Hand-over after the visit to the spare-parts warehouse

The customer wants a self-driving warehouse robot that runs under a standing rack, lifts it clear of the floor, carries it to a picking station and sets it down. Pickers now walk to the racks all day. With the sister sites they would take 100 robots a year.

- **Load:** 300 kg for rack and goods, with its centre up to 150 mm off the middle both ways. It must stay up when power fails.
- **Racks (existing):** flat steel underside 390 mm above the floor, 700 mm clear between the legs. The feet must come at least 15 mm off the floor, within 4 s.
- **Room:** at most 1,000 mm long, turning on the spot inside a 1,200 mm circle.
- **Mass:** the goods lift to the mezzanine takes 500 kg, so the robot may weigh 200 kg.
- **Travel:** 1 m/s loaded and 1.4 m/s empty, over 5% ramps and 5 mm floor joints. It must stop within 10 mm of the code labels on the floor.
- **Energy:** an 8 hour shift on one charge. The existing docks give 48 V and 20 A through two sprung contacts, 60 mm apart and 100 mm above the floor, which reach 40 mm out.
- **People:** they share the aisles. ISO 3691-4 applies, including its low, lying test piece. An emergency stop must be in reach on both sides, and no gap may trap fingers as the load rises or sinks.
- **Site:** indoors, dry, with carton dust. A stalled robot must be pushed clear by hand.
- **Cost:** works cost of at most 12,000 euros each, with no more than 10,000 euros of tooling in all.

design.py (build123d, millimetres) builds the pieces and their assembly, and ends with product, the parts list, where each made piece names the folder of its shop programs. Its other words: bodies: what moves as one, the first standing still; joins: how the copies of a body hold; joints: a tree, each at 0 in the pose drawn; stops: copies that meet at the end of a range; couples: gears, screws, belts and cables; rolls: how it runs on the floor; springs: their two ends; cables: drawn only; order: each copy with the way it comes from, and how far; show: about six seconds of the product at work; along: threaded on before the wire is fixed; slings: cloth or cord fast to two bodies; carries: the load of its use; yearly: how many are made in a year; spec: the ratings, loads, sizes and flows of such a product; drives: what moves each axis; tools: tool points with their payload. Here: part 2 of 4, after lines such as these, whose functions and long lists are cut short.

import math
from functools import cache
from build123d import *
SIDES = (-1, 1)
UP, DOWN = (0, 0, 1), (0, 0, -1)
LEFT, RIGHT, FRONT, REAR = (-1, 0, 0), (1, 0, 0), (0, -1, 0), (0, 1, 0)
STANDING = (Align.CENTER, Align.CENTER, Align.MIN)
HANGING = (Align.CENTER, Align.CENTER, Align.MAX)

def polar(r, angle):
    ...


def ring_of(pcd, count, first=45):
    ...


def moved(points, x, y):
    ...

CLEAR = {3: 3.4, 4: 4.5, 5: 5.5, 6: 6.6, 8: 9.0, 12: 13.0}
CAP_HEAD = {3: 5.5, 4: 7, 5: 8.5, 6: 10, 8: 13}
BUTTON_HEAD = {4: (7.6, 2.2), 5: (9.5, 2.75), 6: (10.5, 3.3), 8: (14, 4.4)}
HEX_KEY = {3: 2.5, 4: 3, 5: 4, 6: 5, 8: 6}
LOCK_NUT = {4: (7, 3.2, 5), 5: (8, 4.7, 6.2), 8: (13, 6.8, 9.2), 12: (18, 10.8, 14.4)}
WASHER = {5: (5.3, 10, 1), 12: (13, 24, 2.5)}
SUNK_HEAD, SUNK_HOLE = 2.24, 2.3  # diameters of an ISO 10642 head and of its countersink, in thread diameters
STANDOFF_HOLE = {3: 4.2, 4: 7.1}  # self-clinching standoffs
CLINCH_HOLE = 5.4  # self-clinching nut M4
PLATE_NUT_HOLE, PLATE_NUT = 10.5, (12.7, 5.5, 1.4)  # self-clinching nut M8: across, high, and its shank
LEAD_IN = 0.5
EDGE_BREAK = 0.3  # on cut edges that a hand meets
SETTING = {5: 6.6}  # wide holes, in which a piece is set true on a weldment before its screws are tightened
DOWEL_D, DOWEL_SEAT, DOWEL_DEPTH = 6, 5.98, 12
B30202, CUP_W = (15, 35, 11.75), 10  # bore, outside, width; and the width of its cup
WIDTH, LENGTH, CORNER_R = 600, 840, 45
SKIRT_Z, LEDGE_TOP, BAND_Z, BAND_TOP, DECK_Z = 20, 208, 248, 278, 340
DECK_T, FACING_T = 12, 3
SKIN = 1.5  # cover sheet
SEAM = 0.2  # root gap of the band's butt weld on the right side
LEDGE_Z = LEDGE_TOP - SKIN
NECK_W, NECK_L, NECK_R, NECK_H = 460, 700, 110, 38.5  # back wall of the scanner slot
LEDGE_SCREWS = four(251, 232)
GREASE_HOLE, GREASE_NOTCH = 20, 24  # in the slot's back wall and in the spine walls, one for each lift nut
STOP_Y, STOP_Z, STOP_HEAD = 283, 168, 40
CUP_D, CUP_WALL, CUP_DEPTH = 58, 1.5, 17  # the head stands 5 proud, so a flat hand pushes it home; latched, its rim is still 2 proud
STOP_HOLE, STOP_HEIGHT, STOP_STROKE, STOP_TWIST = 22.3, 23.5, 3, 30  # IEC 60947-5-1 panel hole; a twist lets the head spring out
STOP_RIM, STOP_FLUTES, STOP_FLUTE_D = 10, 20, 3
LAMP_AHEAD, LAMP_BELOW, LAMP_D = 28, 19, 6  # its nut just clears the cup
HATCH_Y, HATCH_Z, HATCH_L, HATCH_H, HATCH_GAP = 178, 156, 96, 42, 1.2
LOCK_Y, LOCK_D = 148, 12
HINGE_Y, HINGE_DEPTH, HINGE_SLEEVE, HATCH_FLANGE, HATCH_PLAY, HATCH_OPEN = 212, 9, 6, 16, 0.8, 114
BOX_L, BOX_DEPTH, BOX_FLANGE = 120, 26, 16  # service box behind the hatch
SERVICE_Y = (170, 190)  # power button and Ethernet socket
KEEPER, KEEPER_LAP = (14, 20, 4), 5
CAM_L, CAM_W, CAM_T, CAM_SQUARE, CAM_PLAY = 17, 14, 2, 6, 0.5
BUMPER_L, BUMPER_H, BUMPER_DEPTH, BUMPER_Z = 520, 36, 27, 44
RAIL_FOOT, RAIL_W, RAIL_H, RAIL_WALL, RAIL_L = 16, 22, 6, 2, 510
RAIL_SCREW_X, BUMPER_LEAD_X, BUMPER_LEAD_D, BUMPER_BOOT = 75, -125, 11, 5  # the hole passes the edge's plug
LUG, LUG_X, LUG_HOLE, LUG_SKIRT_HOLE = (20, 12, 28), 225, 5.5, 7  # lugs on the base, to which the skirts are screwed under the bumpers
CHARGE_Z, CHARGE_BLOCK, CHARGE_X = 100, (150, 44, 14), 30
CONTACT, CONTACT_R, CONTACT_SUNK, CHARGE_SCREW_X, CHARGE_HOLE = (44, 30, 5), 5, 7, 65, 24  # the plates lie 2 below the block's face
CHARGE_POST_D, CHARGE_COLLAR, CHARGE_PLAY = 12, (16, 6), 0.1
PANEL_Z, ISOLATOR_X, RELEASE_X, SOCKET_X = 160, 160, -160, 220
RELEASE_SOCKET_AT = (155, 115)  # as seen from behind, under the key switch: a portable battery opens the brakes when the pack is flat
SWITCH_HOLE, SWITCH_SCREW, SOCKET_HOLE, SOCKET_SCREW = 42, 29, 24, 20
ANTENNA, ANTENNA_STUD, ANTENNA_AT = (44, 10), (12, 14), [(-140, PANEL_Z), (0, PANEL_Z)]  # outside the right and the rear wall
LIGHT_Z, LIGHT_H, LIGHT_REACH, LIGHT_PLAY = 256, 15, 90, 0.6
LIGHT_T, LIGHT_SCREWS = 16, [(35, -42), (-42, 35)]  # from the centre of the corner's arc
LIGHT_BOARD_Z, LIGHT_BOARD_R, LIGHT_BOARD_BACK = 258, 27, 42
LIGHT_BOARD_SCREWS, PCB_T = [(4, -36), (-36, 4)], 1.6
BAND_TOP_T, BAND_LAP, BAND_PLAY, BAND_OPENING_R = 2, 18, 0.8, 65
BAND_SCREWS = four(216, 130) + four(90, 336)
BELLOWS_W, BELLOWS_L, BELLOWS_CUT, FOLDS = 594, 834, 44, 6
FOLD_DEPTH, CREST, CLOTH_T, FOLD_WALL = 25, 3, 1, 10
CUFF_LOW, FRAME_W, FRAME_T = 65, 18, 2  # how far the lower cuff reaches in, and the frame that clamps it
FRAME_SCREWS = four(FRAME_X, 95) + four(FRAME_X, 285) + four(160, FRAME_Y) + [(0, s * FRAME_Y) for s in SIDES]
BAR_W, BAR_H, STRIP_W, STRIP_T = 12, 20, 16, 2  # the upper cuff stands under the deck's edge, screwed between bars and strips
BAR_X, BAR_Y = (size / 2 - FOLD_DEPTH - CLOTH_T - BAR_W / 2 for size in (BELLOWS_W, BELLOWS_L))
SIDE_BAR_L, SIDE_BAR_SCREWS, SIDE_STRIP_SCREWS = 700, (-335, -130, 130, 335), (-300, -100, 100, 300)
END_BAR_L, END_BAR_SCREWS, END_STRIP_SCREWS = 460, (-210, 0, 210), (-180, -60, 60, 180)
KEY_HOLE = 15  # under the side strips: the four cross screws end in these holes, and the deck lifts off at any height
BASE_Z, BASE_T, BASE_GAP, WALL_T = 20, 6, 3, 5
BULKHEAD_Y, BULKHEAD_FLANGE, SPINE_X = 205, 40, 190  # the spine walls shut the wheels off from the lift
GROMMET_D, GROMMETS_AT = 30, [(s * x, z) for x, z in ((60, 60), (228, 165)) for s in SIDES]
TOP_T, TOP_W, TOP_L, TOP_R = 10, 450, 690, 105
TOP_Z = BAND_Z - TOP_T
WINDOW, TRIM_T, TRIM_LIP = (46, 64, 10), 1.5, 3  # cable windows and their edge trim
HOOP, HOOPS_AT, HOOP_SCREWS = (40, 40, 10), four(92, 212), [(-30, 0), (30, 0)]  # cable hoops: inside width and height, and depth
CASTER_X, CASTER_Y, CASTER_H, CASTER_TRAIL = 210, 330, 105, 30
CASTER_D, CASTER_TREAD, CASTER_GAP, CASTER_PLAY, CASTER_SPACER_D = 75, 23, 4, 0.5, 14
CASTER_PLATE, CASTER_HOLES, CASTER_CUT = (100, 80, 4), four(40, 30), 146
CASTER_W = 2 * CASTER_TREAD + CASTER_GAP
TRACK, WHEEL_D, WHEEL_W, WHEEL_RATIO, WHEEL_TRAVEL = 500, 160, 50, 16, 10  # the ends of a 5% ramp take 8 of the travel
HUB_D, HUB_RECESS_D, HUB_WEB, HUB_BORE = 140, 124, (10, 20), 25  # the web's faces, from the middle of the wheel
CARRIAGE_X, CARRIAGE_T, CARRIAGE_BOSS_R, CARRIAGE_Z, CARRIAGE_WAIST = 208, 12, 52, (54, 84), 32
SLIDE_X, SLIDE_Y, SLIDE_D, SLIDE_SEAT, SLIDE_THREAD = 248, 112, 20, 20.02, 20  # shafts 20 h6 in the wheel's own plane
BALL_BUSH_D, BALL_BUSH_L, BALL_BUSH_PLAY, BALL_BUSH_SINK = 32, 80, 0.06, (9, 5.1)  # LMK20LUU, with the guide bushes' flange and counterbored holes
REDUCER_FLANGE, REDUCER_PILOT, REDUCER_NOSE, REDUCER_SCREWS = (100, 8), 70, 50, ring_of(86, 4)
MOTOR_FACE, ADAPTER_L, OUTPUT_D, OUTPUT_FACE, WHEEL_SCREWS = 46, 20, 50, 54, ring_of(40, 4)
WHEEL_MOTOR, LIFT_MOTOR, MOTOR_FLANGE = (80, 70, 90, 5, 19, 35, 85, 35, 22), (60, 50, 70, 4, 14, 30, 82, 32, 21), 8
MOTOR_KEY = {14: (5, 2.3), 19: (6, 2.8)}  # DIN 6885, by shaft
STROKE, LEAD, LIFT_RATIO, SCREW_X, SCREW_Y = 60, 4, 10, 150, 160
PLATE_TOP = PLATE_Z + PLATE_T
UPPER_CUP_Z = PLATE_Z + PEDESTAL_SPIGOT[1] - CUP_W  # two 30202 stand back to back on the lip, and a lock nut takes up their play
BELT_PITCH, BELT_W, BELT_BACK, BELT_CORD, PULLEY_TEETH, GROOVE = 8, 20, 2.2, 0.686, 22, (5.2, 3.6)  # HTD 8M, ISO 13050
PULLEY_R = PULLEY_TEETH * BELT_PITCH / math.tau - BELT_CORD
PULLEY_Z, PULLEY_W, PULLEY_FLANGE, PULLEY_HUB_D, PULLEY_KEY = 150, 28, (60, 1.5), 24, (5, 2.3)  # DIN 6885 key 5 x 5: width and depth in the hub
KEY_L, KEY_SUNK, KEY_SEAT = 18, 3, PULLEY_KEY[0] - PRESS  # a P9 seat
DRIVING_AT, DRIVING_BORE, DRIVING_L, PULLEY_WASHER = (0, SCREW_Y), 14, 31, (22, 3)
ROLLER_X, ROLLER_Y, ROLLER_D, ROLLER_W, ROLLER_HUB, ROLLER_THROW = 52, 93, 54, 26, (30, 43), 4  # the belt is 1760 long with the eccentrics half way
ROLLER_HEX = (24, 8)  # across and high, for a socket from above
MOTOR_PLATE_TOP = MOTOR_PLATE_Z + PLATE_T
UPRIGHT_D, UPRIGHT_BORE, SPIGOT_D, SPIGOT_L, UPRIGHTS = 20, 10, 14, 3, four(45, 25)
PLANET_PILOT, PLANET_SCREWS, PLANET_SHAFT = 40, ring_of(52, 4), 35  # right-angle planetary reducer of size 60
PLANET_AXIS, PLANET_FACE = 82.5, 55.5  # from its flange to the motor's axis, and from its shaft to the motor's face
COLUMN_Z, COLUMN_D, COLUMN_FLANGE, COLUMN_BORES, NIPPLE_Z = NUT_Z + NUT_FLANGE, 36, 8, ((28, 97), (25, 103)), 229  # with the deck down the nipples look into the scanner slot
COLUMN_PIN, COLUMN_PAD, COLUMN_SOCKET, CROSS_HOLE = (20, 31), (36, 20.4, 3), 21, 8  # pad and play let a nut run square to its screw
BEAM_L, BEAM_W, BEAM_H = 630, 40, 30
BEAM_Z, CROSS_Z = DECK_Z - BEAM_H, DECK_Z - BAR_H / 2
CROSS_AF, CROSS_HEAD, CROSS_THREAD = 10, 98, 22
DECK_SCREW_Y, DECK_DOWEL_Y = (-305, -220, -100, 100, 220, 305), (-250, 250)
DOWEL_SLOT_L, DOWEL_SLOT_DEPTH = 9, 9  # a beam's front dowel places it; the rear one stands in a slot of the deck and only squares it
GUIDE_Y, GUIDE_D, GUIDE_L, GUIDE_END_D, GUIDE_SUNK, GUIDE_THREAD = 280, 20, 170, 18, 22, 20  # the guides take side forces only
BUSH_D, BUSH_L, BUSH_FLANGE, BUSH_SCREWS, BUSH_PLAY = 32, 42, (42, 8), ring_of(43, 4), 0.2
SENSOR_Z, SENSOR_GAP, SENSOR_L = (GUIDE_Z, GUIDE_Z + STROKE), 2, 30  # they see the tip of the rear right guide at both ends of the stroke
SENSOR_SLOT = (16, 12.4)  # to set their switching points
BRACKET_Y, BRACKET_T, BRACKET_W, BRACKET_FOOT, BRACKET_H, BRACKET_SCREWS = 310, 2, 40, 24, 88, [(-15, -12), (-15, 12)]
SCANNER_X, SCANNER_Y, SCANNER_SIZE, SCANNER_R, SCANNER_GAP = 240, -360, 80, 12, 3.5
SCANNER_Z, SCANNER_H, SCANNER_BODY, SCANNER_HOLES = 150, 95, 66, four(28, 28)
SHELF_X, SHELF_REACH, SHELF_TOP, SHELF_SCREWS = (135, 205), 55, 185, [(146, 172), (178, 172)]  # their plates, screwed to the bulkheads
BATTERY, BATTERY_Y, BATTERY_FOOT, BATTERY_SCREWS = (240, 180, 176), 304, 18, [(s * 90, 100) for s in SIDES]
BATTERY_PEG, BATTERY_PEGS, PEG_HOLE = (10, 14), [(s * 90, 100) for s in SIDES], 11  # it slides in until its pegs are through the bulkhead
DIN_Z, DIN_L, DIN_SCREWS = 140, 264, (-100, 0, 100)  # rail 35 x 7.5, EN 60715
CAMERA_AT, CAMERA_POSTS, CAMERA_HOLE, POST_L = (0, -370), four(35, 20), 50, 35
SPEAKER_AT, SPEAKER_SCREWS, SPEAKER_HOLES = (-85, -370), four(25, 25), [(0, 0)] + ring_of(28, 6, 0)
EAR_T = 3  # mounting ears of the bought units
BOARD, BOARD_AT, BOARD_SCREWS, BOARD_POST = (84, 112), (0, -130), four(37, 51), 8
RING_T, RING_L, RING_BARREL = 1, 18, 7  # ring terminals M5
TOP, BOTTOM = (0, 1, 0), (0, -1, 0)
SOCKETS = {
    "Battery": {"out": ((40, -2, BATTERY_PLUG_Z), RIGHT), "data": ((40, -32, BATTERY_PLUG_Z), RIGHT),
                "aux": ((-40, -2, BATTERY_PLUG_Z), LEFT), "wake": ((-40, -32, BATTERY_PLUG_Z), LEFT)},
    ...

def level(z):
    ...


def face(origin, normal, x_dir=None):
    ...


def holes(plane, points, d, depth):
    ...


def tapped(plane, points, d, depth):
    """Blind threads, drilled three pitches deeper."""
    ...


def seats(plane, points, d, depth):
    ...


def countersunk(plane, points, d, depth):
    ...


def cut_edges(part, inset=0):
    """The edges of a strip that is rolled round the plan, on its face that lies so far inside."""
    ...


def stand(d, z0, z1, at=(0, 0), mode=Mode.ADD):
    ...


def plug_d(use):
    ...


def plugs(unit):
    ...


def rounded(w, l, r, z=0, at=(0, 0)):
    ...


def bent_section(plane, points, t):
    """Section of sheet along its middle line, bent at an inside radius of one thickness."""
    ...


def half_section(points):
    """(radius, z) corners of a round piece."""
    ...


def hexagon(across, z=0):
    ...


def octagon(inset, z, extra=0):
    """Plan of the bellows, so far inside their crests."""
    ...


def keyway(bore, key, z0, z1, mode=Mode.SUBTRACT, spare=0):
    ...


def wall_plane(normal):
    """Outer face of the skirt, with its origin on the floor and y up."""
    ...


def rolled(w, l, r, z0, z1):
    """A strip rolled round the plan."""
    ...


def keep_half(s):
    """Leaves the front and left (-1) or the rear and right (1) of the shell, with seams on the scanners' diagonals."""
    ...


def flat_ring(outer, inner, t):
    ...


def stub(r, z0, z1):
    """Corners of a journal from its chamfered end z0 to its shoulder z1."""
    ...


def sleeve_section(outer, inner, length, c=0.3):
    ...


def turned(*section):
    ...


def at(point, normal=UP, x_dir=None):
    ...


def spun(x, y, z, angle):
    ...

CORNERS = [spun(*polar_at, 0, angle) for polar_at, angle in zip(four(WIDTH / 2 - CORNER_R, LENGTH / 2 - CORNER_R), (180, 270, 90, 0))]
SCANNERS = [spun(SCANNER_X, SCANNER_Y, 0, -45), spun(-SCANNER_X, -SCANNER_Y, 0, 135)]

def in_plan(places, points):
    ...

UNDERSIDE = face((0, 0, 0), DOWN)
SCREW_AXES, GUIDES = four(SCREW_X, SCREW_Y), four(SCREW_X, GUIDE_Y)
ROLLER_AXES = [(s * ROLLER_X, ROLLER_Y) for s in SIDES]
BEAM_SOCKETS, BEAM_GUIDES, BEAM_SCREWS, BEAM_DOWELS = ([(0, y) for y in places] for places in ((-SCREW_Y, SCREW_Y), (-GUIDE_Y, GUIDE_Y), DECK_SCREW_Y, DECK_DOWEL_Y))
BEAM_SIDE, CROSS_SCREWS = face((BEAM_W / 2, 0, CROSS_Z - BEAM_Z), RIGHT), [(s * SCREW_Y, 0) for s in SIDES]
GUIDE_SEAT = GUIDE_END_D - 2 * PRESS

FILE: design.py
@cache
def make_deck_beam():
    """Rests on two columns, whose cross screws keep it down and the nuts from turning, and carries two guide shafts."""
    with BuildPart() as part:
        Box(BEAM_W, BEAM_L, BEAM_H, align=STANDING)
        top = level(BEAM_H)
        seats(UNDERSIDE, BEAM_SOCKETS, COLUMN_SOCKET, BEAM_H)
        seats(UNDERSIDE, BEAM_GUIDES, GUIDE_SEAT, GUIDE_SUNK)
        countersunk(top, BEAM_GUIDES, 8, BEAM_H)
        holes(top, BEAM_SCREWS, CLEAR[8], BEAM_H)
        holes(top, BEAM_DOWELS, DOWEL_SEAT, DOWEL_DEPTH)
        holes(BEAM_SIDE, CROSS_SCREWS, 6, BEAM_W)
        holes(BEAM_SIDE, CROSS_SCREWS, CLEAR[6], BEAM_W / 2)
    return part.part


CROSS_SHANK = stub(3, -BEAM_W, 0)


@cache
def make_cross_screw():
    """Its long head reaches out into the side bar, so that it is put in and taken out by hand from outside."""
    with BuildPart() as part:
        extrude(hexagon(CROSS_AF), CROSS_HEAD)
        revolve(half_section([*CROSS_SHANK, (0, 0)]), Axis.Z)
    return part.part


@cache
def make_sensor_bracket():
    m = BRACKET_T / 2
    with BuildPart() as part:
        extrude(bent_section(Plane.XZ, [(-BRACKET_FOOT, m), (-m, m), (-m, BRACKET_H)], BRACKET_T), BRACKET_W / 2, both=True)
        with BuildSketch(Plane.YZ):
            with Locations(*[(0, TOP_Z - z) for z in SENSOR_Z]):
                SlotOverall(*SENSOR_SLOT, rotation=90)
        extrude(amount=-BRACKET_T, mode=Mode.SUBTRACT)
        holes(level(BRACKET_T), BRACKET_SCREWS, CLEAR[4], BRACKET_T)
    return part.part


GUIDE_SHOULDER = GUIDE_L - GUIDE_SUNK - LEAD_IN
GUIDE_END = stub(GUIDE_END_D / 2, GUIDE_L, GUIDE_SHOULDER)
GUIDE_SECTION = stub(GUIDE_D / 2, 0, GUIDE_SHOULDER) + GUIDE_END[::-1]


@cache
def make_guide_shaft():
    with BuildPart() as part:
        revolve(half_section(GUIDE_SECTION), Axis.Z)  # 20 h6 for the bush
        tapped(level(GUIDE_L), [(0, 0)], 8, GUIDE_THREAD)
    return part.part


# Deck and bellows

# A bar lies along x, with its strip toward -y
BEAMS = [spun(s * SCREW_X, 0, BEAM_Z, 90 - 90 * s) for s in SIDES]
SIDE_BARS, END_BARS = [spun(s * BAR_X, 0, DECK_Z - BAR_H, 90 * s) for s in SIDES], [spun(0, s * BAR_Y, DECK_Z - BAR_H, 90 + 90 * s) for s in SIDES]
BAR_FACE = face((0, -BAR_W / 2, BAR_H / 2), FRONT)


def in_line(places):
    return [(x, 0) for x in places]


DECK_DOWELS = in_plan(BEAMS, BEAM_DOWELS)
DOWEL_HOLES, DOWEL_SLOTS = ([(s * SCREW_X, y) for s in SIDES] for y in DECK_DOWEL_Y)
DECK_THREADS = {8: in_plan(BEAMS, BEAM_SCREWS), 4: in_plan(SIDE_BARS, in_line(SIDE_BAR_SCREWS)) + in_plan(END_BARS, in_line(END_BAR_SCREWS))}


@cache
def make_deck():
    """Everything is screwed to it from below, so the facing stays on."""
    with BuildPart() as part:
        extrude(rounded(WIDTH, LENGTH, CORNER_R), DECK_T)
        chamfer(part.edges().group_by(Axis.Z)[0], EDGE_BREAK)
        holes(level(DECK_T), DOWEL_HOLES, DOWEL_D, DECK_T)
        with BuildSketch():
            with Locations(*DOWEL_SLOTS):
                SlotOverall(DOWEL_SLOT_L, DOWEL_D, rotation=90)
        extrude(amount=DOWEL_SLOT_DEPTH, mode=Mode.SUBTRACT)
        for d, points in DECK_THREADS.items():
            holes(level(DECK_T), points, d, DECK_T)
    return part.part


@cache
def make_facing():
    with BuildPart() as part:
        extrude(rounded(WIDTH, LENGTH, CORNER_R), FACING_T)
    return part.part


@cache
def make_bellows():
    height = DECK_Z - BAND_TOP
    step = (height - BAR_H - 2 * CLOTH_T) / FOLDS
    folds = [(FOLD_DEPTH, CLOTH_T)]
    for k in range(FOLDS):
        mid = CLOTH_T + (k + 0.5) * step
        folds += [(0, mid - CREST / 2), (0, mid + CREST / 2), (FOLD_DEPTH, mid + step / 2)]
    with BuildPart() as part:
        loft([octagon(inset, z) for inset, z in [(FOLD_DEPTH, 0), *folds, (FOLD_DEPTH, height)]], ruled=True)
        loft([octagon(inset + FOLD_WALL, z) for inset, z in folds], ruled=True, mode=Mode.SUBTRACT)
        extrude(octagon(CUFF_LOW, 0), CLOTH_T, mode=Mode.SUBTRACT)
        extrude(octagon(FOLD_DEPTH + CLOTH_T, height), -BAR_H - CLOTH_T, mode=Mode.SUBTRACT)
        holes(level(CLOTH_T), FRAME_SCREWS, CLEAR[4], CLOTH_T)
        cuff = lambda bar: Plane(Pos(0, 0, -BAND_TOP) * bar * BAR_FACE.offset(CLOTH_T).location)
        for side, end in zip(SIDE_BARS, END_BARS):
            holes(cuff(side), in_line(SIDE_STRIP_SCREWS), CLEAR[4], CLOTH_T)
            holes(cuff(side), CROSS_SCREWS, KEY_HOLE, CLOTH_T)
            holes(cuff(end), in_line(END_STRIP_SCREWS), CLEAR[4], CLOTH_T)
    return part.part


@cache
def make_bellows_frame():
    with BuildPart() as part:
        extrude(octagon(CUFF_LOW - FRAME_W, 0, extra=4), FRAME_T)
        extrude(octagon(CUFF_LOW, 0), FRAME_T, mode=Mode.SUBTRACT)
        holes(level(FRAME_T), FRAME_SCREWS, CLEAR[4], FRAME_T)
    return part.part


def cuff_bar(length, screws, strip_screws):
    with BuildPart() as part:
        Box(length, BAR_W, BAR_H, align=STANDING)
        countersunk(UNDERSIDE, in_line(screws), 4, BAR_H)
        holes(BAR_FACE, in_line(strip_screws), 4, BAR_W)
    return part.part


@cache
def make_side_bar():
    with BuildPart() as part:
        add(cuff_bar(SIDE_BAR_L, SIDE_BAR_SCREWS, SIDE_STRIP_SCREWS))
        holes(BAR_FACE, CROSS_SCREWS, KEY_HOLE, BAR_W)
    return part.part


@cache
def make_end_bar():
    return cuff_bar(END_BAR_L, END_BAR_SCREWS, END_STRIP_SCREWS)


def cuff_strip(length, screws):
    with BuildPart() as part:
        extrude(rounded(length, STRIP_W, 3), STRIP_T)
        holes(level(STRIP_T), in_line(screws), CLEAR[4], STRIP_T)
    return part.part


@cache
def make_side_strip():
    return cuff_strip(SIDE_BAR_L, SIDE_STRIP_SCREWS)


@cache
def make_end_strip():
    return cuff_strip(END_BAR_L, END_STRIP_SCREWS)


# Shell

SWITCHES = [(-ISOLATOR_X, PANEL_Z), (-RELEASE_X, PANEL_Z)]  # as seen from behind
REAR_SCREWS = ([(s * CHARGE_SCREW_X, CHARGE_Z) for s in SIDES] + [(x, z + s * SWITCH_SCREW) for x, z in SWITCHES for s in SIDES]
               + [(-SOCKET_X, PANEL_Z + s * SOCKET_SCREW) for s in SIDES])
RAIL_POINTS, LUG_POINTS = ([(s * x, BUMPER_Z) for s in SIDES] for x in (RAIL_SCREW_X, LUG_X))


def skirt(s, as_cut):
    """One side wall and one end wall. The top edge, which is welded, and the holes for clinch nuts stay square."""
    side, end = wall_plane((s, 0, 0)), wall_plane((0, s, 0))
    with BuildPart() as part:
        add(rolled(WIDTH, LENGTH, CORNER_R, SKIRT_Z, LEDGE_Z))
        keep_half(s)
        holes(side, [(e * STOP_Y, STOP_Z) for e in SIDES], CUP_D - 2 * CUP_WALL, SKIN)
        if not as_cut:
            outside, inside = cut_edges(part), cut_edges(part, SKIN)
            chamfer(outside - outside.group_by(Axis.Z)[-1] + inside.group_by(Axis.Z)[0] + inside.filter_by(Axis.Z), EDGE_BREAK)
        holes(side, [(s * (e * STOP_Y - LAMP_AHEAD), STOP_Z - LAMP_BELOW) for e in SIDES], LAMP_D + 0.2, SKIN)
        holes(end, RAIL_POINTS, CLINCH_HOLE, SKIN)
        holes(end, LUG_POINTS, LUG_SKIRT_HOLE, SKIN)
        holes(end, [(BUMPER_LEAD_X, BUMPER_Z)], BUMPER_LEAD_D, SKIN)
    return part.part


@cache
def make_front_skirt(as_cut=False):
    with BuildPart() as part:
        add(skirt(-1, as_cut))
        with BuildSketch(wall_plane(LEFT)):
            with Locations((-HATCH_Y, HATCH_Z)):
                RectangleRounded(HATCH_L, HATCH_H, 0.5)
        extrude(amount=-SKIN, mode=Mode.SUBTRACT)
        if not as_cut:
            chamfer(part.edges(Select.LAST).group_by(Axis.X)[0], EDGE_BREAK)
    return part.part


@cache
def make_rear_skirt(as_cut=False):
    rear = wall_plane(REAR)
    with BuildPart() as part:
        add(skirt(1, as_cut))
        holes(rear, REAR_SCREWS, CLINCH_HOLE, SKIN)
        holes(rear, [(s * CHARGE_X, CHARGE_Z) for s in SIDES], CHARGE_HOLE, SKIN)
        holes(rear, SWITCHES, SWITCH_HOLE, SKIN)
        holes(rear, [(-SOCKET_X, PANEL_Z)], SOCKET_HOLE, SKIN)
        holes(rear, [RELEASE_SOCKET_AT], 12.2, SKIN)
        for wall, place in zip((wall_plane(RIGHT), rear), ANTENNA_AT):
            holes(wall, [place], ANTENNA_STUD[0] + 0.2, SKIN)
    return part.part


@cache
def make_ledge():
    """Floor of the scanner slot."""
    under_neck = rounded(NECK_W, NECK_L, NECK_R, SKIN)
    with BuildPart() as part:
        with BuildSketch():
            RectangleRounded(WIDTH, LENGTH, CORNER_R)
            RectangleRounded(NECK_W - 2 * SKIN, NECK_L - 2 * SKIN, NECK_R - SKIN, mode=Mode.SUBTRACT)
            with Locations(*SCANNERS):
                RectangleRounded(*[SCANNER_SIZE + 2 * SCANNER_GAP] * 2, SCANNER_R + SCANNER_GAP, mode=Mode.SUBTRACT)
        extrude(amount=SKIN)
        keep_half(-1)
        chamfer([e for e in part.edges().group_by(Axis.Z)[-1] if under_neck.distance_to(e.center()) > SKIN], EDGE_BREAK)
        holes(level(SKIN), [(x, y) for x, y in LEDGE_SCREWS if x < 0], SETTING[5], SKIN)
    return part.part


@cache
def make_neck():
    with BuildPart() as part:
        add(rolled(NECK_W, NECK_L, NECK_R, 0, NECK_H))
        keep_half(-1)
        holes(wall_plane(LEFT).offset((NECK_W - WIDTH) / 2), [(s * SCREW_Y, NIPPLE_Z - LEDGE_TOP) for s in SIDES], GREASE_HOLE, SKIN)
    return part.part


def make_cup_wall():
    return flat_ring(CUP_D, CUP_D - 2 * CUP_WALL, CUP_DEPTH)


def make_cup_floor():
    return flat_ring(CUP_D, STOP_HOLE, SKIN)


# Service box and hatch lie as on the left wall: origin at the middle of the opening, x to the front, y up, z outward
HINGE_PIN = (HATCH_Y - HINGE_Y, -HINGE_DEPTH)
LOCK_AT = (HATCH_Y - LOCK_Y, 0)
SERVICE_AT = [(HATCH_Y - y, 0) for y in SERVICE_Y]
ACROSS = face((0, 0, 0), RIGHT)


@cache
def make_service_box():
    y, out, deep = (HATCH_H + SKIN) / 2, -1.5 * SKIN, -BOX_DEPTH - SKIN / 2
    with BuildPart() as part:
        extrude(bent_section(ACROSS, [(-y - BOX_FLANGE, out), (-y, out), (-y, deep), (y, deep), (y, out), (y + BOX_FLANGE, out)], SKIN), BOX_L / 2, both=True)
        holes(level(-BOX_DEPTH), SERVICE_AT, 12.2, SKIN)
        holes(level(-BOX_DEPTH), [LOCK_AT], 10, SKIN)  # for the cam screw's key
        holes(face((HINGE_PIN[0], HATCH_H, HINGE_PIN[1]), TOP), [(0, 0)], 4.2, 2 * HATCH_H)
    return part.part


HATCH_HALF_L, HATCH_HALF_H = HATCH_L / 2 - HATCH_GAP, HATCH_H / 2 - HATCH_PLAY


@cache
def make_hatch():
    y, m = HATCH_HALF_H - SKIN / 2, -SKIN / 2
    with BuildPart() as part:
        extrude(bent_section(ACROSS, [(-y, -HATCH_FLANGE), (-y, m), (y, m), (y, -HATCH_FLANGE)], SKIN), HATCH_HALF_L, both=True)
        holes(level(0), [LOCK_AT], LOCK_D + 0.2, SKIN)
        holes(face((HINGE_PIN[0], HATCH_H, HINGE_PIN[1]), TOP), [(0, 0)], HINGE_SLEEVE + 0.2, 2 * HATCH_H)
    return part.part


def make_hinge_sleeve():
    return flat_ring(HINGE_SLEEVE, 4.4, HATCH_H)


@cache
def make_keeper():
    """The hatch shuts on its front, the cam turns in behind it."""
    with BuildPart() as part:
        extrude(rounded(*KEEPER[:2], 2), KEEPER[2])
    return part.part


@cache
def make_lock_cam():
    with BuildPart() as part:
        with BuildSketch():
            with Locations(((CAM_L - CAM_W / 2) / 2, 0)):
                SlotOverall(CAM_L + CAM_W / 2, CAM_W)
            Rectangle(CAM_SQUARE + 0.1, CAM_SQUARE + 0.1, mode=Mode.SUBTRACT)
        extrude(amount=CAM_T)
    return part.part


RAIL_HALF = [(RAIL_FOOT / 2, 0), (RAIL_FOOT / 2, RAIL_H - RAIL_WALL), (RAIL_W / 2, RAIL_H - RAIL_WALL), (RAIL_W / 2, RAIL_H),
             (RAIL_FOOT / 2 - RAIL_WALL, RAIL_H), (RAIL_FOOT / 2 - RAIL_WALL, RAIL_WALL)]
RAIL_SECTION = RAIL_HALF + [(-y, z) for y, z in RAIL_HALF[::-1]]


@cache
def make_bumper_rail():
    with BuildPart() as part:
        with BuildSketch(ACROSS):
            Polygon(*RAIL_SECTION, align=None)
        extrude(amount=RAIL_L / 2, both=True)
        holes(level(RAIL_WALL), [(s * RAIL_SCREW_X, 0) for s in SIDES], CLEAR[4], RAIL_WALL)
        holes(level(RAIL_WALL), [(s * LUG_X, 0) for s in SIDES], LUG_HOLE, RAIL_WALL)
        holes(level(RAIL_WALL), [(BUMPER_LEAD_X, 0)], BUMPER_LEAD_D, RAIL_WALL)
    return part.part


CONTACT_POCKET = (CONTACT[0] + 0.4, CONTACT[1] + 0.4)
CONTACT_AT = [(s * CHARGE_X, 0) for s in SIDES]


@cache
def make_charge_block():
    with BuildPart() as part:
        extrude(rounded(*CHARGE_BLOCK[:2], 8), CHARGE_BLOCK[2])
        top = level(CHARGE_BLOCK[2])
        for place in CONTACT_AT:
            extrude(rounded(*CONTACT_POCKET, CONTACT_R, CHARGE_BLOCK[2], place), -CONTACT_SUNK, mode=Mode.SUBTRACT)
        holes(top, CONTACT_AT, CHARGE_POST_D + 0.2, CHARGE_BLOCK[2])
        holes(top, [(s * CHARGE_SCREW_X, 0) for s in SIDES], CLEAR[4], CHARGE_BLOCK[2])
    return part.part


@cache
def make_charge_plate():
    with BuildPart() as part:
        extrude(rounded(*CONTACT[:2], CONTACT_R), CONTACT[2])
        countersunk(level(CONTACT[2]), [(0, 0)], 5, CONTACT[2])
    return part.part


CHARGE_POST_L = CHARGE_BLOCK[2] - CONTACT_SUNK + CHARGE_PLAY
CHARGE_POST = [(CLEAR[5] / 2, CHARGE_POST_L), *stub(CHARGE_POST_D / 2, CHARGE_POST_L, 0)[1:], (CHARGE_COLLAR[0] / 2, 0),
               (CHARGE_COLLAR[0] / 2, -CHARGE_COLLAR[1]), (CLEAR[5] / 2, -CHARGE_COLLAR[1])]


def make_charge_post():
    """Takes the current from plate to terminal. It is longer than the block is thick under the plate, so the stud clamps metal only."""
    return turned(*CHARGE_POST)


# Light band

LIGHT_LEG = LIGHT_REACH - CORNER_R


@cache
def make_band_rim():
    with BuildPart() as part:
        add(rolled(WIDTH, LENGTH, CORNER_R, BAND_Z, BAND_TOP))
        with Locations(*CORNERS), Locations((-LIGHT_LEG, -LIGHT_LEG, LIGHT_Z - LIGHT_PLAY)):
            Box(2 * LIGHT_REACH, 2 * LIGHT_REACH, LIGHT_H + 2 * LIGHT_PLAY, align=Align.MIN, mode=Mode.SUBTRACT)
        chamfer(cut_edges(part), EDGE_BREAK)
        with Locations((WIDTH / 2, 0, BAND_Z)):
            Box(4 * SKIN, SEAM, BAND_TOP - BAND_Z, align=STANDING, mode=Mode.SUBTRACT)
    return part.part


@cache
def make_band_floor():
    with BuildPart() as part:
        with BuildSketch():
            RectangleRounded(WIDTH - 2 * SKIN, LENGTH - 2 * SKIN, CORNER_R - SKIN)
            RectangleRounded(TOP_W - 2 * BAND_LAP, TOP_L - 2 * BAND_LAP, BAND_OPENING_R, mode=Mode.SUBTRACT)
        extrude(amount=SKIN)
        top = level(SKIN)
        holes(top, BAND_SCREWS, CLEAR[4], SKIN)
        holes(top, FRAME_SCREWS, STANDOFF_HOLE[4], SKIN)
        holes(top, in_plan(CORNERS, LIGHT_SCREWS + LIGHT_BOARD_SCREWS), STANDOFF_HOLE[3], SKIN)
    return part.part


@cache
def make_band_top():
    inset = SKIN + BAND_PLAY
    with BuildPart() as part:
        extrude(rounded(WIDTH - 2 * inset, LENGTH - 2 * inset, CORNER_R - inset), BAND_TOP_T)
        chamfer(part.edges().group_by(Axis.Z)[-1], EDGE_BREAK)
        extrude(rounded(BELLOWS_W - 2 * CUFF_LOW, BELLOWS_L - 2 * CUFF_LOW, 10), BAND_TOP_T, mode=Mode.SUBTRACT)
        holes(level(BAND_TOP_T), FRAME_SCREWS, CLEAR[4], BAND_TOP_T)
    return part.part


@cache
def make_diffuser():
    """Its ends are bevelled along the diagonal, so that it slides in through its window."""
    leg, inner = LIGHT_LEG - SKIN - LIGHT_PLAY, CORNER_R - LIGHT_T
    with BuildPart() as part:
        with BuildSketch():
            with BuildLine():
                Polyline((0, CORNER_R), (-leg, CORNER_R), (-leg - LIGHT_T, inner), (0, inner))
                RadiusArc((0, inner), (inner, 0), inner)
                Polyline((inner, 0), (inner, -leg - LIGHT_T), (CORNER_R, -leg), (CORNER_R, 0))
                RadiusArc((CORNER_R, 0), (0, CORNER_R), -CORNER_R)
            make_face()
        extrude(amount=LIGHT_H)
        holes(level(LIGHT_H), LIGHT_SCREWS, CLEAR[3], LIGHT_H)
    return part.part


@cache
def make_light_board():
    r, back = LIGHT_BOARD_R, LIGHT_BOARD_BACK
    with BuildPart() as part:
        with BuildSketch():
            with BuildLine():
                Polyline((0, r), (-back, r), (-back, -back), (r, -back), (r, 0))
                RadiusArc((r, 0), (0, r), -r)
            make_face()
        extrude(amount=PCB_T)
        holes(level(PCB_T), LIGHT_BOARD_SCREWS, 3.2, PCB_T)
    return part.part


@cache
def make_fuse_board():
    with BuildPart() as part:
        Box(*BOARD, PCB_T, align=STANDING)
        holes(level(PCB_T), BOARD_SCREWS, 3.2, PCB_T)
    return part.part


SHELF_FACE = face((0, -BULKHEAD_Y - 2 * WALL_T, WALL_T - SCANNER_Z), FRONT)


@cache
def make_scanner_plate():
    """Lies as in the front right corner."""
    (left, right), m, root = SHELF_X, WALL_T / 2, -BULKHEAD_Y - WALL_T
    bend_end, tip = root - 2 * WALL_T, (SCANNER_X, SCANNER_Y - SHELF_REACH)
    side = (SCANNER_X + SHELF_REACH, SCANNER_Y)
    with BuildPart() as part:
        with BuildSketch() as outline:
            Polygon((right, bend_end), (left, bend_end), (left, tip[1] + tip[0] - left), tip, side, (right, side[1] + side[0] - right), align=None)
            fillet([v for v in outline.vertices() if v.Y < bend_end - 1], 10)
        extrude(amount=WALL_T)
        flange = [(root - 3 * WALL_T, m), (root - m, m), (root - m, SHELF_TOP - SCANNER_Z + WALL_T)]
        extrude(bent_section(Plane.YZ.offset(left), flange, WALL_T), right - left, dir=RIGHT)
        holes(level(WALL_T), in_plan(SCANNERS[:1], SCANNER_HOLES), CLEAR[5], WALL_T)
        holes(SHELF_FACE, SHELF_SCREWS, CLEAR[6], WALL_T)
    return part.part

# Standard parts

@cache
def make_cap_screw(d, length):
    with BuildPart() as part:
        stand(d, -length, 0)
        stand(CAP_HEAD[d], 0, d)
        extrude(hexagon(HEX_KEY[d], d), -0.55 * d, mode=Mode.SUBTRACT)
    return part.part


@cache
def make_button_screw(d, length):
    across, high = BUTTON_HEAD[d]
    with BuildPart() as part:
        with BuildSketch(Plane.XZ):
            with BuildLine():
                Polyline((0.2 * across, high), (0, high), (0, -length), (d / 2, -length), (d / 2, 0), (across / 2, 0), (across / 2, 0.15 * high))
                RadiusArc((across / 2, 0.15 * high), (0.2 * across, high), -0.6 * across)
            make_face()
        revolve(axis=Axis.Z)
        extrude(hexagon(0.63 * d, high), -0.6 * high, mode=Mode.SUBTRACT)
    return part.part


@cache
def make_sunk_screw(d, length):
    r = SUNK_HEAD * d / 2
    with BuildPart() as part:
        revolve(half_section([(0, -length), (d / 2, -length), (d / 2, d / 2 - r), (r, 0), (0, 0)]), Axis.Z)
        extrude(hexagon(0.63 * d), -0.44 * d, mode=Mode.SUBTRACT)
    return part.part


@cache
def make_nut(d, across, high, collar=0):
    with BuildPart() as part:
        extrude(hexagon(across), high)
        if collar:
            stand(0.92 * across, high, collar)
        stand(d, 0, high + collar, mode=Mode.SUBTRACT)
    return part.part


def make_lock_nut(d):
    return make_nut(d, *LOCK_NUT[d])


def make_washer(d):
    bore, outside, t = WASHER[d]
    return flat_ring(outside, bore, t)


def make_dowel(length):
    return turned(*stub(DOWEL_D / 2, 0, length / 2)[:3], *stub(DOWEL_D / 2, length, length / 2)[2::-1])


NIPPLE_THREAD = 4


@cache
def make_grease_nipple():
    with BuildPart() as part:
        extrude(hexagon(7), 3)
        revolve(half_section([(0.8, -NIPPLE_THREAD), (3, -NIPPLE_THREAD), (3, 3), (2.4, 5), (3.25, 7), (2, 9.5), (0.8, 9.5)]), Axis.Z)
        holes(level(3), [(0, 0)], 1.6, 3)
    return part.part


def make_standoff(d, length):
    return flat_ring(STANDOFF_HOLE[d], d, length)


def make_clinch_nut():
    return turned((2, -0.9), (CLINCH_HOLE / 2, -0.9), (CLINCH_HOLE / 2, 0), (3.95, 0), (3.95, 2), (2, 2))


def make_plate_nut():
    across, high, shank = PLATE_NUT
    return turned((4, -shank), (PLATE_NUT_HOLE / 2, -shank), (PLATE_NUT_HOLE / 2, 0), (across / 2, 0), (across / 2, high), (4, high))


@cache
def make_hex_spacer(d, across, length, thread):
    with BuildPart() as part:
        extrude(hexagon(across), length)
        stand(d, -thread, 0)
        holes(level(length), [(0, 0)], d, min(length - 1, 10))
    return part.part


def make_bearing_cup():
    return turned((14.1, 0), (B30202[1] / 2, 0), (B30202[1] / 2, CUP_W), (16.6, CUP_W))


def make_bearing_cone():
    return turned((B30202[0] / 2, 0.75), (14.25, 0.75), (16.3, 9), (12, B30202[2]), (B30202[0] / 2, B30202[2]))


@cache
def make_key():
    with BuildPart() as part:
        with BuildSketch():
            SlotOverall(KEY_L, PULLEY_KEY[0])
        extrude(amount=PULLEY_KEY[0])
    return part.part


@cache
def make_guide_bush():
    size, t = BUSH_FLANGE
    with BuildPart() as part:
        extrude(rounded(size, size, 5), t)
        stand(BUSH_D - 0.02, (t - BUSH_L) / 2, (t + BUSH_L) / 2)
        holes(level(BUSH_L), [(0, 0)], GUIDE_D + BUSH_PLAY, 2 * BUSH_L)
        holes(level(t), BUSH_SCREWS, CLEAR[5], t)
    return part.part


@cache
def make_ball_bush():
    size, t = BUSH_FLANGE
    with BuildPart() as part:
        extrude(rounded(size, size, 5), t)
        stand(BALL_BUSH_D - 0.02, 0, BALL_BUSH_L)
        holes(level(BALL_BUSH_L), [(0, 0)], SLIDE_D + BALL_BUSH_PLAY, BALL_BUSH_L)
        holes(UNDERSIDE, BUSH_SCREWS, CLEAR[5], t)
        holes(UNDERSIDE, BUSH_SCREWS, *BALL_BUSH_SINK)
    return part.part


def make_grease_plug():
    r, lip = GREASE_HOLE / 2, 1.5
    return turned((0, lip), (r + lip, lip), (r + lip, 0), (r, 0), (r, -SKIN), (r + lip / 2, -SKIN), (r, -SKIN - lip), (r - lip, -SKIN - lip), (r - lip, 0), (0, 0))


def make_grommet(t):
    r, lip = GROMMET_D / 2, 2
    return turned((r - 3, -lip), (r + lip, -lip), (r + lip, 0), (r, 0), (r, t), (r + lip, t), (r + lip, t + lip), (r - 3, t + lip))


@cache
def make_edge_trim():
    grown = lambda by, z: rounded(WINDOW[0] + 2 * by, WINDOW[1] + 2 * by, WINDOW[2] + by, z)
    with BuildPart() as part:
        extrude(grown(0, 0), TOP_T)
        for z in (-TRIM_T, TOP_T):
            extrude(grown(TRIM_LIP, z), TRIM_T)
        extrude(grown(-TRIM_T, -TRIM_T), TOP_T + 2 * TRIM_T, mode=Mode.SUBTRACT)
    return part.part


@cache
def make_cable_hoop():
    w, h, depth = HOOP
    with BuildPart() as part:
        extrude(rounded(2 * HOOP_SCREWS[1][0] + depth, depth, 2), EAR_T)
        with BuildSketch(face((0, 0, 0), FRONT)) as arch:
            Rectangle(w + 2 * EAR_T, h + EAR_T, align=(Align.CENTER, Align.MIN))
            fillet(arch.vertices().group_by(Axis.Y)[-1], 2 * EAR_T)
        extrude(amount=depth / 2, both=True)
        with BuildSketch(face((0, 0, (h + EAR_T) / 2), FRONT)):
            RectangleRounded(w, h - EAR_T, EAR_T)
        extrude(amount=depth / 2, both=True, mode=Mode.SUBTRACT)
        holes(level(EAR_T), HOOP_SCREWS, CLEAR[4], EAR_T)
    return part.part


@cache
def make_ring_terminal():
    bore, outside, _ = WASHER[5]
    with BuildPart() as part:
        with BuildSketch():
            Circle(outside / 2)
            Rectangle(RING_L, RING_BARREL - 2, align=(Align.MIN, Align.CENTER))
            Circle(bore / 2, mode=Mode.SUBTRACT)
        extrude(amount=RING_T)
        with Locations(face((RING_L, 0, RING_BARREL / 2 + 0.1), RIGHT)):
            Cylinder(RING_BARREL / 2, RING_L - 8, align=HANGING)
    return part.part


# Bought drive parts; a motor's origin is the middle of its flange, with the shaft toward -z

def motor_screws(motor):
    return ring_of(motor[2], 4)


def motor_shell(motor, z0, z1):
    """The square case, fluted at the corners for the flange screws."""
    with BuildPart() as part:
        extrude(rounded(motor[0], motor[0], 3, z0), z1 - z0)
        with Locations(*[(*polar(motor[2] / 2 + 7, a), z0) for a in range(45, 360, 90)]):
            Cylinder(13, z1 - z0, align=STANDING, mode=Mode.SUBTRACT)
    return part.part


def elbow(unit, motor):
    for use, ((x, y, z), way) in SOCKETS[unit].items():
        size, turned_back = plug_d(use) + 4, way == DOWN
        with Locations((x, motor[0] / 2 - 3, z + size / 2 * turned_back)):
            Box(size, y - motor[0] / 2 + 3 + size / 2 * turned_back, size, align=(Align.CENTER, Align.MIN, Align.CENTER))
    plugs(unit)


@cache
def make_stator(motor):
    size, pilot, _, screw, shaft, _, length, *_ = motor
    with BuildPart() as part:
        extrude(rounded(size, size, 5), MOTOR_FLANGE)
        add(motor_shell(motor, MOTOR_FLANGE, length))
        stand(pilot, -3, 0)
        stand(shaft + 0.1, -3, length, mode=Mode.SUBTRACT)
        stand(size / 2 + 1, 19, length - 11, mode=Mode.SUBTRACT)
        holes(level(MOTOR_FLANGE), motor_screws(motor), CLEAR[screw], MOTOR_FLANGE)
    return part.part


@cache
def make_brake(motor, unit):
    z0, z1 = motor[6], motor[6] + motor[7]
    with BuildPart() as part:
        add(motor_shell(motor, z0, z1))
        elbow(unit, motor)
        stand(motor[4] + 0.1, z0, z1, mode=Mode.SUBTRACT)
        stand(0.7 * motor[0] + 1, z0, z0 + 9, mode=Mode.SUBTRACT)
    return part.part


@cache
def make_encoder(motor, unit):
    z0, z1 = sum(motor[6:8]), sum(motor[6:])
    with BuildPart() as part:
        add(motor_shell(motor, z0, z1))
        chamfer(part.faces().sort_by(Axis.Z)[-1].edges(), 1)
        elbow(unit, motor)
        stand(motor[0] / 2 + 2, z0, z1 - 6, mode=Mode.SUBTRACT)
    return part.part


@cache
def make_rotor(motor):
    """Shaft with magnet core, brake disc and code wheel."""
    size, _, _, _, shaft, out, stator, brake, _ = motor
    with BuildPart() as part:
        stand(shaft, -out, stator + brake + 8)
        keyway(shaft, MOTOR_KEY[shaft], 2 - out, -8, Mode.ADD, 0.3)
        stand(size / 2, 20, stator - 12)
        stand(0.7 * size, stator + 2, stator + 8)
        stand(size / 2, stator + brake + 6, stator + brake + 8)
    return part.part


@cache
def make_reducer_input(motor, reach):
    """Keyed hub on the motor's shaft, with the ring of its bearing."""
    with BuildPart() as part:
        stand(motor[4] + 11, -reach, -6)
        stand(motor[4] + 21, -24, -14)
        stand(motor[4], -motor[5] - 1, 0, mode=Mode.SUBTRACT)
        keyway(motor[4], MOTOR_KEY[motor[4]], -motor[5] - 1, 0)
    return part.part


def motor_seat(plane, motor, depth):
    holes(plane, [(0, 0)], motor[1] + 0.05, 4)
    holes(plane, [(0, 0)], motor[4] + 11.1, depth)
    holes(plane.offset(-13.95), [(0, 0)], motor[4] + 21.1, 10.1)
    holes(plane, motor_screws(motor), motor[3], 14)


REDUCER_MOTOR_FACE, OUTPUT_L, OUTPUT_TAIL = face((0, 0, -MOTOR_FACE), DOWN), 18, 5


@cache
def make_wheel_reducer():
    """Its stages and the two tapered bearings of its output lie inside the wheel."""
    with BuildPart() as part:
        stand(REDUCER_PILOT - 0.02, -MOTOR_FACE, REDUCER_NOSE)
        stand(REDUCER_FLANGE[0], -REDUCER_FLANGE[1], 0)
        extrude(rounded(WHEEL_MOTOR[0], WHEEL_MOTOR[0], 5, -MOTOR_FACE), ADAPTER_L)
        motor_seat(REDUCER_MOTOR_FACE, WHEEL_MOTOR, MOTOR_FACE + REDUCER_NOSE)
        holes(level(OUTPUT_FACE), [(0, 0)], OUTPUT_D + 0.1, OUTPUT_L + 0.1)
        holes(level(0), REDUCER_SCREWS, 6, REDUCER_FLANGE[1])
    return part.part


@cache
def make_wheel_axle():
    with BuildPart() as part:
        stand(30, -OUTPUT_TAIL, OUTPUT_FACE)
        stand(OUTPUT_D - 0.02, OUTPUT_FACE - OUTPUT_L, OUTPUT_FACE)
        holes(level(OUTPUT_FACE), [(0, 0)], HUB_BORE, 4)
        holes(level(OUTPUT_FACE), WHEEL_SCREWS, 6, 12)
    return part.part


@cache
def make_wheel_hub():
    (inner, outer), half = HUB_WEB, WHEEL_W / 2
    with BuildPart() as part:
        revolve(half_section([(HUB_BORE / 2, inner), (HUB_RECESS_D / 2, inner), (HUB_RECESS_D / 2, -half), (HUB_D / 2, -half), (HUB_D / 2, half),
                              (HUB_RECESS_D / 2, half), (HUB_RECESS_D / 2, outer), (HUB_BORE / 2, outer)]), Axis.Z)
        seats(face((0, 0, inner), DOWN), [(0, 0)], OUTPUT_D, CARRIAGE_X + OUTPUT_FACE - TRACK / 2 - inner)
        holes(level(outer), WHEEL_SCREWS, CLEAR[6], outer - inner)
    return part.part


@cache
def make_tyre():
    with BuildPart() as part:
        Cylinder(WHEEL_D / 2, WHEEL_W)
        fillet(part.edges().filter_by(GeomType.CIRCLE), 4)
        Cylinder(HUB_D / 2, WHEEL_W, mode=Mode.SUBTRACT)
    return part.part


PLANET_MOTOR_FACE, PLANET_STUB = face((0, -PLANET_FACE, PLANET_AXIS), FRONT), 17
PLANET_SHOULDER = PULLEY_Z + DRIVING_L - MOTOR_PLATE_TOP


@cache
def make_lift_reducer():
    size = LIFT_MOTOR[0]
    with BuildPart() as part:
        stand(size, 0, PLANET_AXIS)
        extrude(rounded(size, size, 3, PLANET_AXIS - size / 2), size)
        with BuildSketch(PLANET_MOTOR_FACE):
            RectangleRounded(size, size, 5)
        extrude(amount=-PLANET_FACE)
        stand(PLANET_PILOT - 0.02, -SPIGOT_L, 0)
        stand(PLANET_STUB + 0.1, -SPIGOT_L, PLANET_AXIS + 0.1, mode=Mode.SUBTRACT)
        motor_seat(PLANET_MOTOR_FACE, LIFT_MOTOR, PLANET_FACE)
        holes(UNDERSIDE, PLANET_SCREWS, 5, 10)
    return part.part


@cache
def make_lift_output():
    with BuildPart() as part:
        stand(PLANET_STUB, PLANET_SHOULDER, PLANET_AXIS)
        stand(DRIVING_BORE - 0.02, -PLANET_SHAFT, PLANET_SHOULDER)
        keyway(DRIVING_BORE, PULLEY_KEY, 2 - PLANET_SHAFT, PLANET_SHOULDER - 2, Mode.ADD, 0.3)
        holes(face((0, 0, -PLANET_SHAFT), DOWN), [(0, 0)], 5, 14)
    return part.part


def pulley(bore, z0, z1):
    """Teeth from z = 0, on a keyed hub from z0 to z1."""
    with BuildPart() as part:
        with BuildSketch():
            Circle(PULLEY_R)
            with PolarLocations(PULLEY_R, PULLEY_TEETH):
                SlotOverall(2 * GROOVE[1], GROOVE[0], mode=Mode.SUBTRACT)
        extrude(amount=PULLEY_W)
        stand(PULLEY_HUB_D, z0, z1)
        seats(level(z1), [(0, 0)], bore, z1 - z0)
        keyway(bore, PULLEY_KEY, z0, z1)
    return part.part


@cache
def make_screw_pulley():
    d, t = PULLEY_FLANGE
    with BuildPart() as part:
        add(pulley(B30202[0], UPPER_CUP_Z + B30202[2] - PULLEY_Z, PULLEY_W))
        with Locations((0, 0, 0), (0, 0, PULLEY_W - t)):
            add(flat_ring(d, PULLEY_HUB_D, t))
    return part.part


@cache
def make_driving_pulley():
    """Has no flanges, so that it goes down into the belt."""
    return pulley(DRIVING_BORE, 0, DRIVING_L)


ROLLER_Z = PULLEY_Z + (PULLEY_W - ROLLER_W) / 2 - PLATE_TOP


@cache
def make_roller_hub():
    """Turned by its hexagon to tension the belt, then clamped by the screw."""
    d, high = ROLLER_HUB
    with BuildPart() as part:
        stand(d, 0, high - ROLLER_HEX[1])
        stand(d + 6, 0, ROLLER_Z - 0.1)
        stand(d + 4, ROLLER_Z + ROLLER_W + 0.1, high - ROLLER_HEX[1])
        extrude(hexagon(ROLLER_HEX[0], high), -ROLLER_HEX[1])
        holes(level(high), [(ROLLER_THROW, 0)], 8.4, high)
    return part.part


def make_roller():
    return turned(*sleeve_section(ROLLER_D, ROLLER_HUB[0] + 0.1, ROLLER_W))


def belt_loop(out):
    """What lies inside the belt, so far out from the roots of its teeth. It runs anticlockwise, with its back on the rollers."""
    toothed, backed = PULLEY_R + out, out - BELT_BACK - ROLLER_D / 2
    front_left, front_right, rear_left, rear_right = SCREW_AXES
    wheels = [(front_left, toothed), (front_right, toothed), (rear_right, toothed), (ROLLER_AXES[1], backed), (DRIVING_AT, toothed), (ROLLER_AXES[0], backed), (rear_left, toothed)]
    spans = list(zip(wheels, wheels[1:] + wheels[:1]))
    headings = [math.degrees(math.atan2(b[1] - a[1], b[0] - a[0]) + math.asin((ra - rb) / math.dist(a, b))) for (a, ra), (b, rb) in spans]
    on = lambda wheel, heading: moved([polar(wheel[1], heading - 90)], *wheel[0])[0]
    with BuildSketch() as sketch:
        with BuildLine():
            for k, (wheel, onward) in enumerate(spans):
                turn = (headings[k] - headings[k - 1]) % 360 - 360 * (wheel[1] < 0)
                ThreePointArc(*[on(wheel, headings[k - 1] + f * turn) for f in (0, 0.5, 1)])
                Line(on(wheel, headings[k]), on(onward, headings[k]))
        make_face()
    return sketch.sketch


@cache
def make_belt():
    """Its back and cords, without the teeth"""
    with BuildPart() as part:
        extrude(belt_loop(BELT_BACK), BELT_W, dir=UP)
        extrude(belt_loop(0), BELT_W, dir=UP, mode=Mode.SUBTRACT)
    return part.part


CASTER_AXLE = (0, CASTER_TRAIL, CASTER_D / 2 - CASTER_H)
CASTER_WHEELS = [Pos(s * (CASTER_TREAD + CASTER_GAP) / 2, 0, 0) * at(CASTER_AXLE, RIGHT) for s in SIDES]


@cache
def make_caster_plate():
    with BuildPart() as part:
        extrude(rounded(*CASTER_PLATE[:2], 8), -CASTER_PLATE[2])
        stand(62, -14, 0)
        stand(20.1, -14, -4, mode=Mode.SUBTRACT)
        holes(level(0), CASTER_HOLES, CLEAR[8], CASTER_PLATE[2])
    return part.part


@cache
def make_caster_fork():
    _, y, z = CASTER_AXLE
    with BuildPart() as part:
        stand(20, -15, -4.1)
        stand(62, -22, -14.1)
        with BuildSketch(*[Plane.YZ.offset(x) for x in (CASTER_W / 2 + CASTER_PLAY, -CASTER_W / 2 - CASTER_PLAY - 4)]):
            Polygon((-22, -20), (y - 11, z - 4), (y + 12, z), (24, -20), align=None)
            with Locations((y, z)):
                Circle(12)
        extrude(amount=4)
        with Locations(CASTER_AXLE):
            Cylinder(5, CASTER_W + 16, rotation=(0, 90, 0))
            Cylinder(CASTER_SPACER_D / 2, CASTER_GAP - 2 * CASTER_PLAY, rotation=(0, 90, 0))
    return part.part


@cache
def make_caster_wheel():
    with BuildPart() as part:
        Cylinder(CASTER_D / 2, CASTER_TREAD)
        fillet(part.edges().filter_by(GeomType.CIRCLE), 4)
        Cylinder(5.05, CASTER_TREAD, mode=Mode.SUBTRACT)
    return part.part


# Bought electrics

def ears(points, screw):
    with BuildSketch() as sketch:
        with Locations(*points):
            RectangleRounded(12, 12, 2)
    extrude(sketch.sketch, EAR_T)
    holes(level(EAR_T), points, CLEAR[screw], EAR_T)


@cache
def make_cased_unit(unit, size, screws):
    with BuildPart() as part:
        extrude(rounded(size[0], size[1], 3), size[2])
        ears(screws, 4)
        plugs(unit)
    return part.part


@cache
def make_battery():
    w, l, h = BATTERY
    with BuildPart() as part:
        extrude(rounded(w, l, 4), h)
        extrude(rounded(w, l + BATTERY_FOOT, 4, at=(0, BATTERY_FOOT / 2)), EAR_T)
        holes(level(EAR_T), BATTERY_SCREWS, CLEAR[6], EAR_T)
        d, reach = BATTERY_PEG
        with Locations(face((0, -l / 2, 0), FRONT)), Locations(*BATTERY_PEGS):
            add(turned(*stub(d / 2, reach, 0), (0, 0)))
        extrude(rounded(80, 52, 4, h, (0, -17)), 20)
        for y in (-72, 36):
            extrude(bent_section(face((0, y, 0), FRONT), [(-45, h), (-45, h + 22), (45, h + 22), (45, h)], 6), 5, both=True)
        plugs("Battery")
    return part.part


@cache
def make_din_rail():
    with BuildPart() as part:
        with BuildSketch(ACROSS):
            half = [(13.5, -7.5), (13.5, -1), (17.5, -1), (17.5, 0), (12.5, 0), (12.5, -6.5)]
            Polygon(*half, *[(-y, z) for y, z in half[::-1]], align=None)
        extrude(amount=DIN_L / 2, both=True)
        holes(level(0), [(x, 0) for x in DIN_SCREWS], CLEAR[5], 8)
    return part.part


DIN_UNITS = {"Breaker": (35, 70, [112.5]), "Contactor": (44, 80, [72, 27]), "Precharge relay": (18, 60, [-5]), "Power block": (28, 95, [-29]),
             "Converter": (38, 110, [-63]), "Safety controller": (44, 110, [-105])}  # width, depth, places on the rail


@cache
def make_din_unit(unit):
    w, depth, _ = DIN_UNITS[unit]
    with BuildPart() as part:
        Box(w, 90, depth, align=STANDING)
        chamfer(part.edges().filter_by(Axis.X).group_by(Axis.Z)[-1], 5)
        with BuildSketch(ACROSS):  # spring catches behind the rail's lips
            Polygon((17.55, 0), (17.55, -1.05), (16.9, -1.05), (17.9, -4), (19, -4), (19, 0), align=None)
            mirror(about=Plane.YZ)
        extrude(amount=w / 2 - 2, both=True)
        plugs(unit)
    return part.part


@cache
def make_scanner():
    with BuildPart() as part:
        extrude(rounded(SCANNER_SIZE, SCANNER_SIZE, SCANNER_R), SCANNER_BODY)
        stand(SCANNER_SIZE - 3, SCANNER_BODY, SCANNER_H - 4)
        extrude(rounded(SCANNER_SIZE, SCANNER_SIZE, 2 * SCANNER_R, SCANNER_H), -4)
        holes(UNDERSIDE, SCANNER_HOLES, 5, 9)
        plugs("Scanner")
    return part.part


@cache
def make_camera():
    with BuildPart() as part:
        extrude(rounded(82, 52, 5), EAR_T)
        extrude(rounded(50, 50, 5), 45)
        stand(30, -12, 0)
        holes(level(EAR_T), CAMERA_POSTS, CLEAR[5], EAR_T)
        plugs("Camera")
    return part.part


@cache
def make_speaker():
    with BuildPart() as part:
        extrude(rounded(60, 60, 5), EAR_T)
        stand(48, 0, 29)
        Cone(21, 8, 8, align=STANDING, mode=Mode.SUBTRACT)
        holes(level(EAR_T), SPEAKER_SCREWS, CLEAR[4], EAR_T)
        plugs("Speaker")
    return part.part


@cache
def make_antenna():
    with BuildPart() as part:
        stand(ANTENNA[0], 0, ANTENNA[1])
        fillet(part.edges().filter_by(GeomType.CIRCLE).sort_by(Axis.Z)[-1], ANTENNA[1] / 2)
        stand(ANTENNA_STUD[0], -ANTENNA_STUD[1], 0)
    return part.part


def make_limit_sensor():
    return turned((0, -SENSOR_L), (6, -SENSOR_L), (6, 0), (0, 0))


def make_stop_barrel():
    return turned((0, -14), (11, -14), (11, 0), (14.5, 0), (14.5, 9), (7.05, 9), (7.05, -10), (0, -10))


@cache
def make_stop_head():
    with BuildPart() as part:
        stand(STOP_HEAD, STOP_HEIGHT - STOP_RIM, STOP_HEIGHT)
        chamfer(part.edges().filter_by(GeomType.CIRCLE), LEAD_IN)
        holes(level(STOP_HEIGHT), ring_of(STOP_HEAD + STOP_FLUTE_D / 2, STOP_FLUTES), STOP_FLUTE_D, STOP_RIM)
        stand(24, 9 + STOP_STROKE, STOP_HEIGHT)
        stand(14, -5, 9 + STOP_STROKE)
    return part.part


@cache
def make_stop_contacts():
    """The ring nut is drawn as one with the block"""
    with BuildPart() as part:
        extrude(rounded(30, 40, 3, -SKIN), SKIN - 36)
        holes(level(0), [(0, 0)], 22, 16)
        plugs("Stop contacts")
    return part.part


def make_stop_lamp():
    return turned((0, -16), (LAMP_D / 2, -16), (LAMP_D / 2, 0), (4, 0), (4, 0.6), (3, 1), (0, 1))


@cache
def make_rotary_switch(unit):
    with BuildPart() as part:
        extrude(rounded(50, 2 * SWITCH_SCREW + 12, 6), EAR_T)
        stand(SWITCH_HOLE - 2, -35, 0)
        holes(level(EAR_T), [(0, s * SWITCH_SCREW) for s in SIDES], CLEAR[4], EAR_T)
        holes(level(EAR_T), [(0, 0)], 10.1, 20)
        stand(24.1, -17, -9.9, mode=Mode.SUBTRACT)
        plugs(unit)
    return part.part


@cache
def make_switch_knob():
    with BuildPart() as part:
        stand(10, -16.9, 4)
        stand(24, -16.9, -10)
        stand(40, EAR_T + 0.1, 9)
        extrude(rounded(10, 40, 4, 9), 12)
    return part.part


@cache
def make_release_lock():
    """The barrel of the key switch; the key stays with the service staff."""
    with BuildPart() as part:
        stand(10, -16.9, 4)
        stand(24, -16.9, -10)
        stand(20, EAR_T + 0.1, 7)
        with Locations((0, 0, 7)):
            Box(2, 8, 14, align=HANGING, mode=Mode.SUBTRACT)
    return part.part


@cache
def make_charge_socket():
    with BuildPart() as part:
        extrude(rounded(32, 2 * SOCKET_SCREW + 12, 6), EAR_T)
        stand(SOCKET_HOLE - 1, -35, 12)
        holes(level(EAR_T), [(0, s * SOCKET_SCREW) for s in SIDES], CLEAR[4], EAR_T)
        holes(level(12), ring_of(11, 3, 90), 4, 12)
    return part.part


def make_power_button():
    return turned((0, -22), (6, -22), (6, 0), (8, 0), (8, 2), (4.5, 2), (4.5, 4), (0, 4))


def make_service_socket():
    return turned((0, -22), (6, -22), (6, 0), (8, 0), (8, 8), (5, 8), (5, 1), (0, 1))


KEEPER_Z = -SKIN - KEEPER[2]
CAM_Z = KEEPER_Z - CAM_PLAY


def make_lock_body():
    return turned((4.55, CAM_Z + 0.1), (LOCK_D / 2, CAM_Z + 0.1), (LOCK_D / 2, 0), (7.5, 0), (7.5, 2), (6, 6), (4.55, 6))


@cache
def make_lock_plug():
    with BuildPart() as part:
        stand(9, CAM_Z, 6)
        with Locations((0, 0, CAM_Z)):
            Box(CAM_SQUARE, CAM_SQUARE, CAM_T - 0.1, align=HANGING)
        with Locations((0, 0, 6)):
            Box(1.5, 6, 4, align=HANGING, mode=Mode.SUBTRACT)
        stand(4, CAM_Z - CAM_T, 0, mode=Mode.SUBTRACT)
    return part.part
